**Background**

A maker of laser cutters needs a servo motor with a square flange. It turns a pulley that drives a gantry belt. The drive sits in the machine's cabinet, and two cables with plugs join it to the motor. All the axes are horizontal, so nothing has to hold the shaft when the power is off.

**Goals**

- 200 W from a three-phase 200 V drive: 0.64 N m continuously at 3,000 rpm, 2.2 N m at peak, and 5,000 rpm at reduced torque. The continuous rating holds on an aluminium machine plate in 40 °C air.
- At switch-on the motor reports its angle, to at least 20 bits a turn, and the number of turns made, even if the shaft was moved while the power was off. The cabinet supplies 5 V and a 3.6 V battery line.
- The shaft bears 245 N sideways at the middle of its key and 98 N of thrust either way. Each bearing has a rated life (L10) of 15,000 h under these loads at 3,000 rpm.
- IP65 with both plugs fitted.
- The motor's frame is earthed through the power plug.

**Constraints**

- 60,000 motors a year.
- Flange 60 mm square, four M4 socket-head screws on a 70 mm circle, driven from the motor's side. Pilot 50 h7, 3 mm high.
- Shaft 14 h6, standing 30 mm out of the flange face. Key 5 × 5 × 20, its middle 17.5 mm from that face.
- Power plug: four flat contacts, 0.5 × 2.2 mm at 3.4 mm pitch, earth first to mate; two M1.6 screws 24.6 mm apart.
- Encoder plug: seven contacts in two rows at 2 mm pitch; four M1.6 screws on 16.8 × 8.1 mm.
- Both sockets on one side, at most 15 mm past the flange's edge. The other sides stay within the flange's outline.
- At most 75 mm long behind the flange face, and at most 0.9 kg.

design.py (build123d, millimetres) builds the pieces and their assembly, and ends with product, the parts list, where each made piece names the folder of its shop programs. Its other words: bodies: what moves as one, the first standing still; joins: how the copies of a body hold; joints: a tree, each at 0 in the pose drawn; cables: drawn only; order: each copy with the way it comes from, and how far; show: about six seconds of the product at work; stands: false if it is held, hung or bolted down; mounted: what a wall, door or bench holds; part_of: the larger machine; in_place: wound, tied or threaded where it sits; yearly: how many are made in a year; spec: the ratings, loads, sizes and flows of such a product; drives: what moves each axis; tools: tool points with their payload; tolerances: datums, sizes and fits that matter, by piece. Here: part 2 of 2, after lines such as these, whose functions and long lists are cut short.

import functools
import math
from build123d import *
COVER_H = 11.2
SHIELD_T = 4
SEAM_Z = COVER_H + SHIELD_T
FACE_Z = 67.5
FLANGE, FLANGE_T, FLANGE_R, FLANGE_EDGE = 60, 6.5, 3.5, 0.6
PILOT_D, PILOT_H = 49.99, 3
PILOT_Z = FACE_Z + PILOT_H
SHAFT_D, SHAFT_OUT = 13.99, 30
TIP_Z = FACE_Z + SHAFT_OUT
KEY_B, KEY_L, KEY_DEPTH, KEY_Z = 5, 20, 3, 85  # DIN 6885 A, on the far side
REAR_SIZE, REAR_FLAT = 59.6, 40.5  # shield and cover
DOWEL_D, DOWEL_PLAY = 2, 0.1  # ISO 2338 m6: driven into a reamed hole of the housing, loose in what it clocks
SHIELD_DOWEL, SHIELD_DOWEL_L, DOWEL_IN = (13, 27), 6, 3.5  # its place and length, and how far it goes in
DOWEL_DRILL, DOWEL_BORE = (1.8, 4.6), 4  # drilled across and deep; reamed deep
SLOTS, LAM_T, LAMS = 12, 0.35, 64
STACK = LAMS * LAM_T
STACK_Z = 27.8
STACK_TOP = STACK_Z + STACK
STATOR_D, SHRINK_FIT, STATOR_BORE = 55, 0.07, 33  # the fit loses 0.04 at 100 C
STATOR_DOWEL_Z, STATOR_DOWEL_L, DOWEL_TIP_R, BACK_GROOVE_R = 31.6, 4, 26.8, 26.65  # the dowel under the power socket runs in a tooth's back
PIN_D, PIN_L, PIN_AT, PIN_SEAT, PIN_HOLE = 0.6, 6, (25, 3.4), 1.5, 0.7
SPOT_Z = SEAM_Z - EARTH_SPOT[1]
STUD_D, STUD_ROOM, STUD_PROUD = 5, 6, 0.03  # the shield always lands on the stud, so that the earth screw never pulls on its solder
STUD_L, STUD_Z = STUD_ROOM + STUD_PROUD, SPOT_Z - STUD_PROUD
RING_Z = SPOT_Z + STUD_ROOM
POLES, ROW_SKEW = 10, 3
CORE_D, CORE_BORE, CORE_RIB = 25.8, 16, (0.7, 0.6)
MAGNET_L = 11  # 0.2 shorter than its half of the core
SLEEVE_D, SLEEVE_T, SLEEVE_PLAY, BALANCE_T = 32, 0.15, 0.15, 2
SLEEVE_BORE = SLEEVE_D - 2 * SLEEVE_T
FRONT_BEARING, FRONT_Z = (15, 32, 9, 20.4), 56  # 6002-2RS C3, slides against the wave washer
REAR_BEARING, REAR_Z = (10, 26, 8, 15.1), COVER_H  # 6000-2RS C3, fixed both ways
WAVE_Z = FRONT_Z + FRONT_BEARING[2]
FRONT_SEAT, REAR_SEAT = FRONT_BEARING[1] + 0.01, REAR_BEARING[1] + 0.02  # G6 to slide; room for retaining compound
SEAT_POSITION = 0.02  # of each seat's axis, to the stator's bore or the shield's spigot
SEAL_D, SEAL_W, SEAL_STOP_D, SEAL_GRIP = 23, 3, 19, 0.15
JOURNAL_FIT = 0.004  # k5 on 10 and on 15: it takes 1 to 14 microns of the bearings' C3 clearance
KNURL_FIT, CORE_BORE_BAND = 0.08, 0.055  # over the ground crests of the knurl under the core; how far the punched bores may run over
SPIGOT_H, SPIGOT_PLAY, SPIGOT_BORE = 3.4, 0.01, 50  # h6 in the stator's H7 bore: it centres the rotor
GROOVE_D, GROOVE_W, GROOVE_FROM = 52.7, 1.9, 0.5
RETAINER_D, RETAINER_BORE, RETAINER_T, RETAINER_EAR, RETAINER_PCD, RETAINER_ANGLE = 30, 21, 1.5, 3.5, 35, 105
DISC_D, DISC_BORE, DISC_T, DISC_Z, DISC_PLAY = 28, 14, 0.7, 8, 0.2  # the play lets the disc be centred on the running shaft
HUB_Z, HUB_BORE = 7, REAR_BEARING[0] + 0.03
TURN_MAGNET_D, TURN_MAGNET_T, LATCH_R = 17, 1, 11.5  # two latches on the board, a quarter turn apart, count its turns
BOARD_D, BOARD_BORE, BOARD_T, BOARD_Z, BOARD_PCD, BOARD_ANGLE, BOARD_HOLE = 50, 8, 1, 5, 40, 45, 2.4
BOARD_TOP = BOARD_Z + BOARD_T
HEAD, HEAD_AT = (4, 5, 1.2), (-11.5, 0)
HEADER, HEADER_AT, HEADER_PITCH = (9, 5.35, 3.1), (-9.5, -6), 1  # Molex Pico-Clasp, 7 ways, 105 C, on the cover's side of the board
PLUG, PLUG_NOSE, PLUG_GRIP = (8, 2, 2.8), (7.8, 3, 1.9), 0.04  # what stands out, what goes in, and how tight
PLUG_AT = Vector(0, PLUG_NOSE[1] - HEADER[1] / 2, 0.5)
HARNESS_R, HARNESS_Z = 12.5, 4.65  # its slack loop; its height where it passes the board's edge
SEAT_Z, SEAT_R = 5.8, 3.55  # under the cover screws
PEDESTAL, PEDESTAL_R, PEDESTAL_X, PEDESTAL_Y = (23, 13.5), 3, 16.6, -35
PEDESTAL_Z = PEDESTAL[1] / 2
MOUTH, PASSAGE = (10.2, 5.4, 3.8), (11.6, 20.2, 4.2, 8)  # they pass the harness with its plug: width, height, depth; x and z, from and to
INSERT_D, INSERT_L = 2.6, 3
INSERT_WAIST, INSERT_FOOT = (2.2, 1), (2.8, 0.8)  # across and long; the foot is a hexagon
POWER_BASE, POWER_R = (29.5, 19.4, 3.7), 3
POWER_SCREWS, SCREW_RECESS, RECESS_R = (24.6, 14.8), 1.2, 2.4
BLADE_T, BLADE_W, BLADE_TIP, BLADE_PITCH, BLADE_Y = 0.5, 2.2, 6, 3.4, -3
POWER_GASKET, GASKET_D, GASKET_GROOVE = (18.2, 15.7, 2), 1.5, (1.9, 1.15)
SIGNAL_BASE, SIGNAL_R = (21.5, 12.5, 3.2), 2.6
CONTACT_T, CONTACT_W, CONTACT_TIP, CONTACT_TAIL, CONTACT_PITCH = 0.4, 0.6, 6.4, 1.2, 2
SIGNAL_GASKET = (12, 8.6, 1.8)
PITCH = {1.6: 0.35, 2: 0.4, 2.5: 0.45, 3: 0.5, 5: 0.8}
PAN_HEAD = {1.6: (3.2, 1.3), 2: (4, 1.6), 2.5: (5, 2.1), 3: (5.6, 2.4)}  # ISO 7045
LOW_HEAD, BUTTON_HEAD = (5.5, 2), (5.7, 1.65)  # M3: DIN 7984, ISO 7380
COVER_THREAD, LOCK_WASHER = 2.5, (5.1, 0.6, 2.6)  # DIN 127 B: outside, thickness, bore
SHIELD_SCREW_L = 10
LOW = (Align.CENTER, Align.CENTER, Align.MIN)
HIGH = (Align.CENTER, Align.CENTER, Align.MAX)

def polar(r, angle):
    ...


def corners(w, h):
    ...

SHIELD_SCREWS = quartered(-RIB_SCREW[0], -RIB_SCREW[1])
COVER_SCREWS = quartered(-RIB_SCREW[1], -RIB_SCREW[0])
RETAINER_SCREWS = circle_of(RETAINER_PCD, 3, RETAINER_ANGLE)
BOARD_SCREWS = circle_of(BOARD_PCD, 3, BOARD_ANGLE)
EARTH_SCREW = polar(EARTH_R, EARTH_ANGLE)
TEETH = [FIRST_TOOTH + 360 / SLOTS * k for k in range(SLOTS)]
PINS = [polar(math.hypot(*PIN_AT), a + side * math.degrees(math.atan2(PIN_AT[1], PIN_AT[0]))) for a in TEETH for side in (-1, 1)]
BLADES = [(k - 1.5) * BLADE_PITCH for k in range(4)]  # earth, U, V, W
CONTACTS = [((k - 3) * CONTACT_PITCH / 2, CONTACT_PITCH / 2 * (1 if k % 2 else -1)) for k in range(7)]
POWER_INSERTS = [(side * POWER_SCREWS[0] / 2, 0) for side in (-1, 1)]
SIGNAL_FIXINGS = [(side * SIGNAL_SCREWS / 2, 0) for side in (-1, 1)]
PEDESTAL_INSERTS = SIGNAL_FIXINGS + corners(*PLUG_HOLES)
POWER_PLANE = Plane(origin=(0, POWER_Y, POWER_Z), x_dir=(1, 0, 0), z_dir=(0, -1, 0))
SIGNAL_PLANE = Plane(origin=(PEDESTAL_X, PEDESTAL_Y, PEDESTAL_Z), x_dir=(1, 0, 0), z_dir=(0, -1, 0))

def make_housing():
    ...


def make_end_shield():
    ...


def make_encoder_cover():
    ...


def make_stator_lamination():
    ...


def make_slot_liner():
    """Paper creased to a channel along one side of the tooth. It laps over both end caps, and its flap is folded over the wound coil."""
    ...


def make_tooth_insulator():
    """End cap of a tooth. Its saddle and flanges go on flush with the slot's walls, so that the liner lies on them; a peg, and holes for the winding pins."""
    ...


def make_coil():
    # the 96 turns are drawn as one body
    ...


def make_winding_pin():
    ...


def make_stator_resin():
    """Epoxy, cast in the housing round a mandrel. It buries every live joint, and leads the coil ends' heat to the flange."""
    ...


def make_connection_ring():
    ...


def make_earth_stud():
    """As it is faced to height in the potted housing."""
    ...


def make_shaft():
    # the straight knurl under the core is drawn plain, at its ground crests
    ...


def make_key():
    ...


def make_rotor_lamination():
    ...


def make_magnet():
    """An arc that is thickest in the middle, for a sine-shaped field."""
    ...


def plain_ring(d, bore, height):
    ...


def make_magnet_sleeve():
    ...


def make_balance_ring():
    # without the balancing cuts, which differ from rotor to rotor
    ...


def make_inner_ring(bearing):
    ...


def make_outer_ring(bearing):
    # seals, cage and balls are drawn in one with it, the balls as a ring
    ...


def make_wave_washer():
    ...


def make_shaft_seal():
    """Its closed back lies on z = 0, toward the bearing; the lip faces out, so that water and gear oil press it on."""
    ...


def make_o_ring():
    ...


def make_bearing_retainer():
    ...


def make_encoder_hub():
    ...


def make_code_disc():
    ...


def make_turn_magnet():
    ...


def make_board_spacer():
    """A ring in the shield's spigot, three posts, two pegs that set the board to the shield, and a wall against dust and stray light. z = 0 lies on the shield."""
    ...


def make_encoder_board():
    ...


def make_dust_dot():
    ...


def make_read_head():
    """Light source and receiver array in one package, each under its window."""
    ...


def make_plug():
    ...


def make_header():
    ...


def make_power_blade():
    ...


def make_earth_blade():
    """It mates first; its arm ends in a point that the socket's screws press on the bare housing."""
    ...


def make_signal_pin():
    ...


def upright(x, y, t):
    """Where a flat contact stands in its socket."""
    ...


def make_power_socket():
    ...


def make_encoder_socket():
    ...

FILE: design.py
def gasket(path):
    """A round cord, drawn free; the socket squeezes it by nearly a quarter. z = 0 is its middle."""
    with BuildSketch() as centre:
        RectangleRounded(*path)
    with BuildPart() as seal:
        with BuildSketch(Plane.YZ):
            with Locations((path[1] / 2, 0)):
                Circle(GASKET_D / 2)
        sweep(path=centre.wire())
    return seal.part


def make_power_gasket():
    return gasket(POWER_GASKET)


def make_encoder_gasket():
    return gasket(SIGNAL_GASKET)


# ---------------------------------------------------------------- fasteners
def screw_blank(d, length, head, edge, crown=None):
    with BuildPart() as screw:
        Cylinder(head[0] / 2, head[1], align=LOW)
        if crown:
            with Locations((0, 0, head[1] - crown + 0.05)):
                Sphere(crown, mode=Mode.INTERSECT)
        fillet([e for e in screw.edges().filter_by(GeomType.CIRCLE) if e.is_closed and e.radius > head[0] / 2 - 0.01 and e.center().Z > 0.01], edge)
        Cylinder(d / 2, length, align=HIGH)
        chamfer(screw.edges().group_by(Axis.Z)[0], 0.12 * d)
    return screw.part


def make_pan_screw(d, length):
    across, height = PAN_HEAD[d]
    with BuildPart() as screw:
        add(screw_blank(d, length, PAN_HEAD[d], 0.3 * height, crown=0.8 * across))
        with BuildSketch(Plane.XZ) as wing:  # cross recess
            Polygon((-0.1 * across, 0.3 * height), (0.1 * across, 0.3 * height), (0.38 * across, height), (-0.38 * across, height), align=None)
        extrude(amount=0.08 * across, both=True, mode=Mode.SUBTRACT)
        extrude(wing.sketch.rotate(Axis.Z, 90), amount=0.08 * across, both=True, mode=Mode.SUBTRACT)
        with Locations((0, 0, height)):
            Cone(0.1 * across, 0.22 * across, 0.7 * height, align=HIGH, mode=Mode.SUBTRACT)
    return screw.part


def make_socket_screw(length, head, edge):
    with BuildPart() as screw:
        add(screw_blank(3, length, head, edge))
        with BuildSketch(Plane.XY.offset(head[1])):
            RegularPolygon(1, 6, major_radius=False)
        extrude(amount=-1.2, mode=Mode.SUBTRACT)
    return screw.part


def make_lock_washer():
    d, t, bore = LOCK_WASHER
    with BuildPart() as washer:
        add(plain_ring(d, bore, t))
        with Locations(Location((0, d / 2, t / 2), (0, 30, 0))):
            Box(0.2, d / 2, 4 * t, mode=Mode.SUBTRACT)
    return washer.part


def make_dowel(length):
    with BuildPart() as dowel:
        Cylinder(DOWEL_D / 2, length, align=LOW)
        chamfer(dowel.edges().filter_by(GeomType.CIRCLE), 0.2)
    return dowel.part


@functools.cache
def make_insert():
    """Moulded in: the plastic fills its waist against pulling, and grips its hexagon foot against turning."""
    with BuildPart() as insert:
        Cylinder(INSERT_WAIST[0] / 2, INSERT_L, align=HIGH)
        Cylinder(INSERT_D / 2, INSERT_L - INSERT_WAIST[1] - INSERT_FOOT[1], align=HIGH)
        with BuildSketch(Plane.XY.offset(-INSERT_L)):
            RegularPolygon(INSERT_FOOT[0] / 2, 6, major_radius=False, rotation=30)
        extrude(amount=INSERT_FOOT[1])
        CounterSinkHole(1.6 / 2, 1, INSERT_L, 90)
    return insert.part


# ---------------------------------------------------------------- product
def copies(name, count, first=1):
    return [f"{name}-{first + k}" for k in range(count)]


def put(what, way, travel):
    return {"put": [what] if isinstance(what, str) else what, "from": list(way), "travel": travel}


UP, DOWN, OUT = (0, 0, 1), (0, 0, -1), (0, -1, 0)
STACKS = [copies("Stator lamination", LAMS, 1 + LAMS * k) for k in range(SLOTS)]
CORE = copies("Rotor lamination", LAMS)
HALVES = [CORE[:LAMS // 2], CORE[LAMS // 2:]]
BLADE_COPIES = ["Earth blade-1", *copies("Power blade", 3)]
MAGNETS = [(row, 360 / POLES * k + row * ROW_SKEW) for row in (0, 1) for k in range(POLES)]


def pack(name, laminations):
    """The die stacks and bonds its blanks: they leave the press as one pack."""
    return {"group": name, "steps": [put(lamination, UP, 1) for lamination in laminations]}


def bonded(laminations):
    return [[a, b, "glue"] for a, b in zip(laminations, laminations[1:])]


def segment_steps(k):
    """Cap, line, pin and wind one tooth, then slide it into its neighbour's dovetail."""
    first, second = 2 * k + 1, 2 * k + 2
    return [{"group": f"segment {k + 1}", "steps": [
        pack(f"tooth {k + 1}", STACKS[k]), put(f"@tooth {k + 1}", UP, 1),
        put(f"Tooth insulator-{first}", UP, 4), put(f"Tooth insulator-{second}", DOWN, 4),
        put(f"Slot liner-{first}", (*polar(1, TEETH[k] + 90), 0), 6), put(f"Slot liner-{second}", (*polar(1, TEETH[k] - 90), 0), 6),
        put(copies("Winding pin", 2, first), DOWN, 6),
        {"put": [f"Coil-{k + 1}"], "in_place": "wound"}]},
        put(f"@segment {k + 1}", UP, 40)]


def segment_joins(k):
    first, second, coil = 2 * k + 1, 2 * k + 2, f"Coil-{k + 1}"
    return [*bonded(STACKS[k]),
            [STACKS[k][-1], "Housing-1", "glue"],  # the whole ring is shrunk into the hot housing, with retaining compound
            *[[f"{name}-{n}", "Stator resin-1", "glue"] for name in ("Tooth insulator", "Slot liner") for n in (first, second)],
            [coil, "Stator resin-1", "glue"], [STACKS[k][0], "Stator resin-1", "glue"],
            *[join for pin in copies("Winding pin", 2, first) for join in ([pin, f"Tooth insulator-{second}", "glue"], [pin, coil, "solder"], [pin, "Connection ring-1", "solder"])]]


def signal_wire(k, colour):
    """From a pin's tail through the passage, under the board's edge and round a loop to the plug. The loop lets the cover lift 35 mm before it is unplugged."""
    (x, z), way, r = CONTACTS[k], [0, 1, 0], HARNESS_R + HEADER_PITCH * (k - 3)
    lane, level = (PASSAGE[0] + PASSAGE[1]) / 2 + 0.7 * (k - 3), BOARD_Z - PLUG_AT.Z - PLUG_NOSE[2] / 2
    u, v = HEADER_AT[0] + HARNESS_R, HEADER_AT[1] + HEADER[1] / 2 + PLUG[1]
    return {"d": 0.5, "finish": f"{colour} plastic", "through": [
        ["frame", [PEDESTAL_X + x, PEDESTAL_Y + CONTACT_TAIL, PEDESTAL_Z + z], way], ["frame", [lane, -29.5, (PEDESTAL_Z + z + HARNESS_Z) / 2], [0, 1, -0.3]],
        ["frame", [lane, -23, HARNESS_Z], way], ["frame", [lane, -14, HARNESS_Z], way],
        *[["frame", [u + polar(r, a)[0], v + polar(r, a)[1], level], [*polar(1, a + 90), 0]] for a in (0, 60, 120, 180)]]}


def made(name, material, finish, **more):
    return {name: {"folder": name.lower().replace(" ", "_"), "material": material, "finish": finish, **more}}


def bought(name, what, finish, **more):
    return {name: {"bought": what, "finish": finish, **more}}


def limits(d, z, least, most, **more):
    """The band of a diameter about the piece's axis."""
    return {"at": [d / 2, 0, z], "size": [round(least - d, 3), round(most - d, 3)], **more}


if __name__ == "__main__":
    middle = STACK_Z + STACK / 2
    flip, power, signal = Rot(180, 0, 0), POWER_PLANE.location, SIGNAL_PLANE.location
    stator_lamination, rotor_lamination, liner, cap, coil, pin = make_stator_lamination(), make_rotor_lamination(), make_slot_liner(), make_tooth_insulator(), make_coil(), make_winding_pin()
    magnet, balance_ring, o_ring, insert, lock_washer = make_magnet(), make_balance_ring(), make_o_ring(), make_insert(), make_lock_washer()
    blade, signal_pin = make_power_blade(), make_signal_pin()
    shield_screw, cover_screw, socket_screw = make_socket_screw(SHIELD_SCREW_L, LOW_HEAD, 0.3), make_pan_screw(COVER_THREAD, 10), make_pan_screw(1.6, 5)
    retainer_screw, board_screw = make_pan_screw(2, 5), make_pan_screw(2, 10)
    groove = GROOVE_FROM + GROOVE_W / 2
    assembly = Compound(children=[
        Location() * make_housing(),  # Housing-1
        Location() * make_end_shield(),  # End shield-1
        Location() * make_encoder_cover(),  # Encoder cover-1
        *[Pos(0, 0, STACK_Z + n * LAM_T) * Rot(0, 0, a) * stator_lamination for a in TEETH for n in range(LAMS)],  # Stator lamination
        *[Pos(0, 0, middle) * Rot(0, 0, a) * Rot(turn, 0, 0) * liner for a in TEETH for turn in (0, 180)],  # Slot liner
        *[Pos(0, 0, z) * Rot(0, 0, a) * Rot(turn, 0, 0) * cap for a in TEETH for z, turn in ((STACK_TOP, 0), (STACK_Z, 180))],  # Tooth insulator
        *[Pos(0, 0, middle) * Rot(0, 0, a) * coil for a in TEETH],  # Coil
        *[Pos(x, y, STACK_Z - PIN_SEAT - PIN_L) * pin for x, y in PINS],  # Winding pin
        Location() * make_stator_resin(),  # Stator resin-1
        Pos(0, 0, RING_Z) * make_connection_ring(),  # Connection ring-1
        Pos(*EARTH_SCREW, STUD_Z) * make_earth_stud(),  # Earth stud-1
        Pos(0, -DOWEL_TIP_R, STATOR_DOWEL_Z) * Rot(90, 0, 0) * make_dowel(STATOR_DOWEL_L),  # Stator dowel-1
        Pos(*SHIELD_DOWEL, SEAM_Z + DOWEL_IN) * flip * make_dowel(SHIELD_DOWEL_L),  # Shield dowel-1
        Location() * make_shaft(),  # Shaft-1
        Pos(0, SHAFT_D / 2 - KEY_DEPTH, KEY_Z) * Rot(-90, 0, 90) * make_key(),  # Key-1
        *[Pos(0, 0, STACK_Z + n * LAM_T) * rotor_lamination for n in range(LAMS // 2)],  # Rotor lamination
        *[Pos(0, 0, middle + (n + 1) * LAM_T) * Rot(0, 0, ROW_SKEW) * flip * rotor_lamination for n in range(LAMS // 2)],  # Rotor lamination
        *[Pos(0, 0, middle + (row - 0.5) * STACK / 2 - MAGNET_L / 2) * Rot(0, 0, a) * magnet for row, a in MAGNETS],  # Magnet
        *[Pos(0, 0, z) * balance_ring for z in (STACK_TOP, STACK_Z - BALANCE_T)],  # Balance ring
        Pos(0, 0, STACK_Z - BALANCE_T) * make_magnet_sleeve(),  # Magnet sleeve-1
        Pos(0, 0, FRONT_Z) * make_inner_ring(FRONT_BEARING),  # Front bearing inner ring-1
        Pos(0, 0, FRONT_Z) * make_outer_ring(FRONT_BEARING),  # Front bearing outer ring-1
        Pos(0, 0, REAR_Z) * make_inner_ring(REAR_BEARING),  # Rear bearing inner ring-1
        Pos(0, 0, REAR_Z) * make_outer_ring(REAR_BEARING),  # Rear bearing outer ring-1
        Pos(0, 0, WAVE_Z) * make_wave_washer(),  # Wave washer-1
        Pos(0, 0, PILOT_Z - SEAL_W) * make_shaft_seal(),  # Shaft seal-1
        *[Pos(0, 0, z) * o_ring for z in (SEAM_Z + groove, COVER_H - groove)],  # O-ring
        Pos(0, 0, REAR_Z - RETAINER_T) * make_bearing_retainer(),  # Bearing retainer-1
        *[Pos(x, y, REAR_Z - RETAINER_T) * flip * retainer_screw for x, y in RETAINER_SCREWS],  # Retainer screw
        Pos(*EARTH_SCREW, COVER_H) * flip * make_pan_screw(3, 8),  # Earth screw-1
        *[Pos(x, y, COVER_H) * flip * shield_screw for x, y in SHIELD_SCREWS],  # Shield screw
        Location() * make_encoder_hub(),  # Encoder hub-1
        Pos(0, 0, DISC_Z) * make_code_disc(),  # Code disc-1
        Pos(0, 0, DISC_Z - TURN_MAGNET_T) * make_turn_magnet(),  # Turn magnet-1
        Pos(0, 0, HUB_Z) * flip * make_socket_screw(8, BUTTON_HEAD, 1.4),  # Hub screw-1
        Pos(0, 0, COVER_H) * make_board_spacer(),  # Board spacer-1
        Pos(0, 0, BOARD_Z) * make_encoder_board(),  # Encoder board-1
        Pos(0, 0, BOARD_Z) * make_dust_dot(),  # Dust dot-1
        Pos(*HEAD_AT, BOARD_TOP) * make_read_head(),  # Read head-1
        Pos(*HEADER_AT, BOARD_Z) * flip * make_header(),  # Header-1
        Pos(*HEADER_AT, BOARD_Z) * flip * Pos(PLUG_AT) * make_plug(),  # Harness plug-1
        *[Pos(x, y, BOARD_Z) * flip * board_screw for x, y in BOARD_SCREWS],  # Board screw
        *[Pos(x, y, SEAT_Z - LOCK_WASHER[1]) * lock_washer for x, y in COVER_SCREWS],  # Lock washer
        *[Pos(x, y, SEAT_Z - LOCK_WASHER[1]) * flip * cover_screw for x, y in COVER_SCREWS],  # Cover screw
        power * make_power_socket(),  # Power socket-1
        power * upright(BLADES[0], BLADE_Y, BLADE_T) * make_earth_blade(),  # Earth blade-1
        *[power * upright(x, BLADE_Y, BLADE_T) * blade for x in BLADES[1:]],  # Power blade
        power * Pos(0, 0, GASKET_GROOVE[1] - GASKET_D / 2) * make_power_gasket(),  # Power gasket-1
        signal * make_encoder_socket(),  # Encoder socket-1
        *[signal * upright(x, y, CONTACT_T) * signal_pin for x, y in CONTACTS],  # Signal pin
        signal * Pos(0, 0, GASKET_GROOVE[1] - GASKET_D / 2) * make_encoder_gasket(),  # Encoder gasket-1
        *[power * Pos(x, y, POWER_BASE[2]) * insert for x, y in POWER_INSERTS],  # Insert
        *[signal * Pos(x, y) * insert for x, y in PEDESTAL_INSERTS],  # Insert
        *[power * Pos(x, y, POWER_BASE[2] - SCREW_RECESS) * socket_screw for x, y in corners(*POWER_SCREWS)],  # Socket screw
        *[signal * Pos(x, y, SIGNAL_BASE[2] - SCREW_RECESS) * socket_screw for x, y in SIGNAL_FIXINGS],  # Socket screw
    ])

product = {
    "name": "Square-flange AC servo motor, 60 mm, 200 W",
    "yearly": 60000,
    "part_of": "laser cutter", "stands": False, "mounted": ["Housing-1"],
    "pieces": {
        **made("Housing", "aluminium A380", "#161615 paint"),
        **made("End shield", "aluminium A380", "#161615 paint"),
        **made("Encoder cover", "PBT-GF30", "#1c1c1d plastic"),
        **made("Stator lamination", "electrical steel M270-35A", "steel"),
        **made("Tooth insulator", "PPS-GF40", "#d9cfb4 plastic"),
        **made("Connection ring", "FR4", "green"),
        **made("Shaft", "steel C45", "bright steel"),
        **made("Rotor lamination", "electrical steel M270-35A", "steel"),
        **made("Balance ring", "brass C260", "brass"),
        **made("Magnet sleeve", "stainless steel 304", "stainless steel"),
        **made("Bearing retainer", "structural steel S355", "zinc steel"),
        **made("Encoder hub", "aluminium 6061-T6", "aluminium"),
        **made("Board spacer", "PPS-GF40", "black plastic"),
        **made("Encoder board", "FR4", "green"),
        **made("Power socket", "PBT-GF30 V0", "#1d2023 plastic"),
        **made("Power blade", "brass C260", "gold"),
        **made("Earth blade", "brass C260", "gold"),
        **made("Power gasket", "rubber NBR", "black rubber"),
        **made("Encoder socket", "PBT-GF30 V0", "#1d2023 plastic"),
        **made("Signal pin", "brass C260", "gold"),
        **made("Encoder gasket", "rubber NBR", "black rubber"),
        **bought("Coil", "enamelled copper wire 0.38, class 180, 96 turns, 1.04 ohm", "copper", material="copper", grams=6.9),
        **bought("Slot liner", "creased slot liner, aramid paper 0.2, class H, channel 6.6 wide with a flap, 26 long", "#eee8d5 plastic", material="aramid paper", grams=0.08),
        **bought("Winding pin", "tinned brass terminal pin 0.6 x 6", "tin", material="brass", grams=0.015),
        **bought("Stator resin", "filled epoxy potting resin, class F, 1.6 g/cm3, 20 kV/mm", "clear", material="epoxy resin", grams=32),
        **bought("Magnet", "sintered NdFeB arc magnet N48SH, nickel plated", "nickel", material="neodymium magnet", grams=1.5),
        **bought("Key", "parallel key DIN6885 A 5 x 5 x 20, steel C45", "bright steel", material="steel C45", grams=3.7),
        # both bearings are ordered as 2RS C3: sealed, and with the clearance that a k5 journal and a warm shaft need
        **bought("Front bearing inner ring", "BEARING 6002", "bright steel", grams=9),
        **bought("Front bearing outer ring", "BEARING 6002", "bright steel", grams=21),
        **bought("Rear bearing inner ring", "BEARING 6000", "bright steel", grams=5),
        **bought("Rear bearing outer ring", "BEARING 6000", "bright steel", grams=14),
        **bought("Wave washer", "wave spring washer for a 32 bearing seat, 31.6 x 26.4 x 0.35, 50 N", "bright steel", material="spring steel", grams=0.65, flexible=True),
        **bought("Shaft seal", "rotary shaft seal 15 x 23 x 3, type G, nbr", "black rubber", material="rubber NBR", grams=1.3),
        **bought("O-ring", "ORING 52x1.5", "black rubber", material="rubber NBR"),
        **bought("Code disc", "reflective glass code disc 28 x 14 x 0.7, absolute", "chrome", material="glass", grams=0.8),
        **bought("Read head", "reflective optical encoder chip, 23 bit absolute, 3.3 V 25 mA", "black plastic", material="epoxy", grams=0.05),
        **bought("Turn magnet", "ring magnet 17 x 14 x 1, magnetised across, neodymium N35SH", "nickel", material="neodymium magnet", grams=0.55),
        **bought("Dust dot", "self-adhesive polyimide dot 10 x 0.1", "#b9741a plastic", material="polyimide", grams=0.01),
        **bought("Header", "Molex Pico-Clasp header 202396-0707, 7 ways, side entry, to 105 C", "white plastic", material="PA6", grams=0.15),
        **bought("Harness plug", "Molex Pico-Clasp plug 501330-0700 with crimp contacts, to 105 C", "white plastic", material="PA6", grams=0.1),
        **bought("Insert", "mould-in threaded insert M1.6 x 3 with waist and hexagon foot, brass", "brass", material="brass", grams=0.08,
                 threads=[{"male": False, "d": 1.6, "pitch": PITCH[1.6], "from": [0, 0, 0], "to": [0, 0, -INSERT_L]}]),
        **bought("Stator dowel", "ISO2338 2x4", "bright steel"),
        **bought("Shield dowel", "ISO2338 2x6", "bright steel"),
        **bought("Socket screw", "ISO7045 M1.6x5", "blackened steel"),
        **bought("Cover screw", "ISO7045 M2.5x10", "blackened steel"),
        **bought("Lock washer", "spring lock washer M2.5, DIN 127 B, 2.6 x 5.1 x 0.6", "blackened steel", material="spring steel", grams=0.06),
        **bought("Shield screw", "low head socket screw DIN 7984 M3x10", "blackened steel", material="steel", grams=0.85,
                 threads=[{"male": True, "d": 3, "pitch": 0.5, "from": [0, 0, 0], "to": [0, 0, -SHIELD_SCREW_L]}]),
        **bought("Earth stud", "surface-mount threaded spacer M3 x 7, 5 across, tinned brass, faced after potting", "tin", material="brass", grams=0.7,
                 threads=[{"male": False, "d": 3, "pitch": PITCH[3], "from": [0, 0, 0], "to": [0, 0, STUD_L]}]),
        **bought("Earth screw", "ISO7045 M3x8", "zinc steel"),
        **bought("Retainer screw", "ISO7045 M2x5", "zinc steel"),
        **bought("Board screw", "ISO7045 M2x10", "zinc steel"),
        **bought("Hub screw", "ISO7380 M3x8", "zinc steel"),
    },
    "bodies": {
        "frame": ["Housing-1"],
        "rotor": ["Shaft-1", "Key-1", *CORE, *copies("Magnet", 2 * POLES), *copies("Balance ring", 2), "Magnet sleeve-1",
                  "Front bearing inner ring-1", "Rear bearing inner ring-1", "Encoder hub-1", "Code disc-1", "Turn magnet-1", "Hub screw-1"],
    },
    # Every screw has a thread-locking patch that is not listed as a join
    # Torques: shield and earth screws 0.8 N m, hub screw 0.5, retainer 0.2; on plastic, cover screws 0.1, board screws 0.08, socket screws 0.04
    "joins": [
        *[join for k in range(SLOTS) for join in segment_joins(k)],
        ["Stator resin-1", "Housing-1", "glue"],
        *[[copy, "Connection ring-1", "solder"] for copy in (*BLADE_COPIES, "Earth stud-1")],
        ["Stator dowel-1", "Housing-1", "press"], ["Shield dowel-1", "Housing-1", "press"],
        *[join for half in HALVES for join in bonded(half)],
        *[[copy, "Shaft-1", "press"] for copy in (*CORE, *copies("Balance ring", 2), "Front bearing inner ring-1", "Rear bearing inner ring-1", "Key-1")],
        *[[f"Magnet-{k + 1}", CORE[row * LAMS // 2 + LAMS // 4], "glue"] for k, (row, _) in enumerate(MAGNETS)],
        *[["Magnet sleeve-1", ring, "glue"] for ring in copies("Balance ring", 2)],  # the same resin fills it round the magnets
        ["Encoder hub-1", "Shaft-1", "glue"],  # retaining compound fills the play, so that the centred disc can't shift
        ["Code disc-1", "Encoder hub-1", "glue"], ["Turn magnet-1", "Encoder hub-1", "glue"], ["Dust dot-1", "Encoder board-1", "glue"],
        ["Rear bearing outer ring-1", "End shield-1", "glue"],  # cured against the retainer: no end play, no creep when hot
        ["Shaft seal-1", "Housing-1", "press"],
        ["Read head-1", "Encoder board-1", "solder"], ["Header-1", "Encoder board-1", "solder"],
        ["Harness plug-1", "Header-1", "press"],  # the connector's own lock
        *[["Power socket-1", copy, "overmould"] for copy in (*BLADE_COPIES, *copies("Insert", 2))],
        *[["Encoder socket-1", copy, "overmould"] for copy in copies("Signal pin", 7)],
        *[["Encoder cover-1", copy, "overmould"] for copy in copies("Insert", 6, 3)],
    ],
    "tolerances": {
        "Shaft": {"features": [
            limits(REAR_BEARING[0] + JOURNAL_FIT, REAR_Z + REAR_BEARING[2] / 2, 10.001, 10.007),  # k5
            limits(FRONT_BEARING[0] + JOURNAL_FIT, FRONT_Z + FRONT_BEARING[2] / 2, 15.001, 15.009),  # k5
            limits(SHAFT_D, KEY_Z, 13.989, 14)]},  # h6
        "Housing": {"datums": [[(STATOR_D + REAR_SIZE) / 4, 0, SEAM_Z], [STATOR_D / 2, 0, STACK_Z + STACK / 2], [*SHIELD_DOWEL, SEAM_Z + DOWEL_BORE / 2]],
                    "features": [limits(PILOT_D, FACE_Z + PILOT_H / 2, 49.975, 50),  # h7
                                 limits(FRONT_SEAT, FRONT_Z + FRONT_BEARING[2] / 2, 32.009, 32.025, position=SEAT_POSITION)]},  # G6
        "Magnet sleeve": {"features": [limits(SLEEVE_BORE, STACK / 2, 31.68, 31.75)]},  # the tube is drawn on a mandrel
        **{name: {"features": [limits(CORE_BORE, t / 2, CORE_BORE, CORE_BORE + CORE_BORE_BAND)]} for name, t in (("Rotor lamination", LAM_T), ("Balance ring", BALANCE_T))},
        "End shield": {"datums": [[(STATOR_D + REAR_SIZE) / 4, 0, SEAM_Z], [(STATOR_D - SPIGOT_PLAY) / 2, 0, SEAM_Z + GROOVE_FROM / 2], [*SHIELD_DOWEL, SEAM_Z - SHIELD_T / 2]],
                       "features": [{"at": [EARTH_SCREW[0] + STUD_D / 2, EARTH_SCREW[1], SPOT_Z], "place": 0.02},
                                    limits(STATOR_D - SPIGOT_PLAY, SEAM_Z + (GROOVE_FROM + GROOVE_W + SPIGOT_H) / 2, 54.981, 55),  # h6
                                    limits(REAR_SEAT, REAR_Z + REAR_BEARING[2] / 2, 26.007, 26.022, position=SEAT_POSITION)]},
    },
    "joints": [{"name": "shaft", "type": "hinge", "on": "frame", "moves": "rotor", "at": [0, 0, FRONT_Z], "axis": [0, 0, 1]}],

    # The speed is the rated 3000 rpm; with less torque it reaches 6500 rpm, where the back EMF is 200 V
    "drives": [{"joint": "shaft", "by": ["Coil-1", "Magnet-1"], "rated": 0.64, "peak": 2.2, "speed": 18000, "brake": False}],
    "tools": [{"on": "Shaft-1", "at": [0, 0, TIP_Z], "payload_kg": 10}],  # it carries no payload: this is the rated thrust of 98 N
    # Rails, all from the drive in the machine's cabinet, which also holds the mains fuse, overload protection and the stop circuit:
    #   motor, 3 x 200 V, 1.4 A, 5.2 A peak: blades U, V, W > their tails, soldered into the connection ring's edge > four coils a phase, in star
    #   earth: earth blade > its tail > 2.4 mm track of the ring > earth stud > its own M3 screw > end shield > bare joint face > housing;
    #     and earth blade > its arm > the housing's bare seat. No wire lies in the rotor's room
    #   encoder, 5 V, 60 mA: signal pins > harness (AWG 32) > header > transceiver; > 3.3 V regulator > read head and its lamp;
    #     > diode > second 3.3 V regulator > controller and the two turn latches
    #   battery, 3.6 V, under 0.1 mA: the same harness > resistor and diode > the second regulator only: the sleeping controller counts the latches' edges
    # The wires at the socket, from left to right: 5 V, 0 V, data +, data -, battery +, battery -, shield. No cable crosses the joint.
    "cables": [signal_wire(k, colour) for k, colour in enumerate(("red", "black", "blue", "purple", "orange", "brown", "green"))],
    "order": [
        {"put": ["Housing-1"]}, put("Stator dowel-1", OUT, 5), put("Shield dowel-1", DOWN, 5),
        {"group": "stator", "steps": [step for k in range(SLOTS) for step in segment_steps(k)]},
        put("@stator", DOWN, 45),  # any tooth's groove takes the dowel: all twelve are alike
        # Sockets and cover are moulded over their contacts and inserts, and are not slid on
        {"group": "power socket", "steps": [{"put": [*BLADE_COPIES, *copies("Insert", 2)]}, put("Power socket-1", OUT, 8), put("Power gasket-1", (0, 1, 0), 5)]},
        put("@power socket", OUT, 6), put(copies("Socket screw", 4), OUT, 12),
        # The ring drops over pins and tails, which let it in one way only. A jig on the housing's rear face holds it by the stud
        # while all 28 joints are soldered, in plain view from the open rear.
        {"group": "ring", "steps": [{"put": ["Connection ring-1"]}, put("Earth stud-1", DOWN, 3)]},
        put("@ring", DOWN, 12),
        # Potted flange down and in a vacuum: the housing is the mould, the socket shuts its window, and a 33 mm mandrel seals in the bearing seat.
        {"put": ["Stator resin-1"], "in_place": "poured"},
        # Once the resin is cured and cold, a cutter that stops on the housing's rear face trims the earth stud to its height, within 0.01, and the chips are drawn off.
        put("Wave washer-1", DOWN, 55),
        {"group": "shield", "steps": [
            {"put": ["End shield-1"]}, put(["Rear bearing inner ring-1", "Rear bearing outer ring-1"], DOWN, 12), put("Bearing retainer-1", DOWN, 5),
            put(copies("Retainer screw", 3), DOWN, 8), put("O-ring-1", UP, 6), put("O-ring-2", DOWN, 4)]},
        {"group": "rotor", "steps": [  # two rods in the press tool hold both packs of the core at their skew
            {"put": ["Shaft-1"]}, put("Balance ring-1", DOWN, 45),
            pack("front core", HALVES[1]), put("@front core", DOWN, 42), pack("rear core", HALVES[0]), put("@rear core", DOWN, 32),
            *[put(f"Magnet-{k + 1}", (*polar(1, a), 0), 6) for k, (_, a) in enumerate(MAGNETS)], put("Balance ring-2", DOWN, 22),
            put("Magnet sleeve-1", DOWN, 45),  # a collet holds it on the journals' axis, within 0.03, until its resin has cured
            put(["Front bearing inner ring-1", "Front bearing outer ring-1"], UP, 45),
            # The shaft's tip stands on the anvil, and the press bears on the rear bearing's inner ring, through the retainer's bore: no ball takes the force.
            put("@shield", DOWN, 14)]},
        # A guide on the shaft's end keeps the magnets off the bore. The front bearing slides into its seat, and the shield goes over its dowel.
        put("@rotor", DOWN, 90), put(copies("Shield screw", 4), DOWN, 14), put("Earth screw-1", DOWN, 12),
        put("Encoder hub-1", DOWN, 6), put("Hub screw-1", DOWN, 10),
        # The hub is fast first. Then the shaft turns in its own bearings under a camera, the disc is nudged until its track
        # runs true within 2 microns (36 seconds of arc), and its adhesive is cured by UV light.
        put("Code disc-1", DOWN, 5), put("Turn magnet-1", DOWN, 4), put("Board spacer-1", DOWN, 7),
        {"group": "board", "steps": [{"put": ["Encoder board-1"]}, put("Read head-1", UP, 3), put("Header-1", DOWN, 4), put("Dust dot-1", DOWN, 4)]},
        put("@board", DOWN, 6), put(copies("Board screw", 3), DOWN, 12),
        # The encoder socket comes with its tested harness, whose plug goes ahead of it through the passage.
        {"group": "encoder socket", "steps": [{"put": copies("Signal pin", 7)}, put("Encoder socket-1", OUT, 8), put("Encoder gasket-1", (0, 1, 0), 4)]},
        {"group": "cover", "steps": [{"put": copies("Insert", 6, 3)}, put("Encoder cover-1", (0, 1, 0), 5), put("@encoder socket", OUT, 4), put(copies("Socket screw", 2, 5), OUT, 10)]},
        put("Harness plug-1", (0, 1, 0), 5),  # with the cover held just off its seat
        put("@cover", DOWN, 14), put(copies("Lock washer", 4), DOWN, 8), put(copies("Cover screw", 4), DOWN, 16),
        put("Shaft seal-1", UP, 33), put("Key-1", (0, 1, 0), 6),  # a thin sleeve leads the lip over keyway and shoulder
    ],
    "show": [{"move": {"shaft": 180}, "seconds": 1}, {"move": {"shaft": 90}, "seconds": 0.6}, {"move": {"shaft": 900}, "seconds": 2.4, "steady": True}, {"move": {"shaft": 0}, "seconds": 2}],
    "spec": {"grams": 750, "size": [FLANGE, None, TIP_Z], "volts": 200, "watts": 200, "ip": 65, "mates": [["Housing-1", "PCD 70"]],
             "loads": [{"on": "Shaft-1", "newtons": 245, "way": [1, 0, 0], "at": [0, 0, KEY_Z]}, {"on": "Shaft-1", "newtons": 98, "way": [0, 0, -1], "at": [0, 0, TIP_Z]},
                       {"on": "Shaft-1", "newtons": 98, "way": [0, 0, 1], "at": [0, 0, TIP_Z]}]},
}
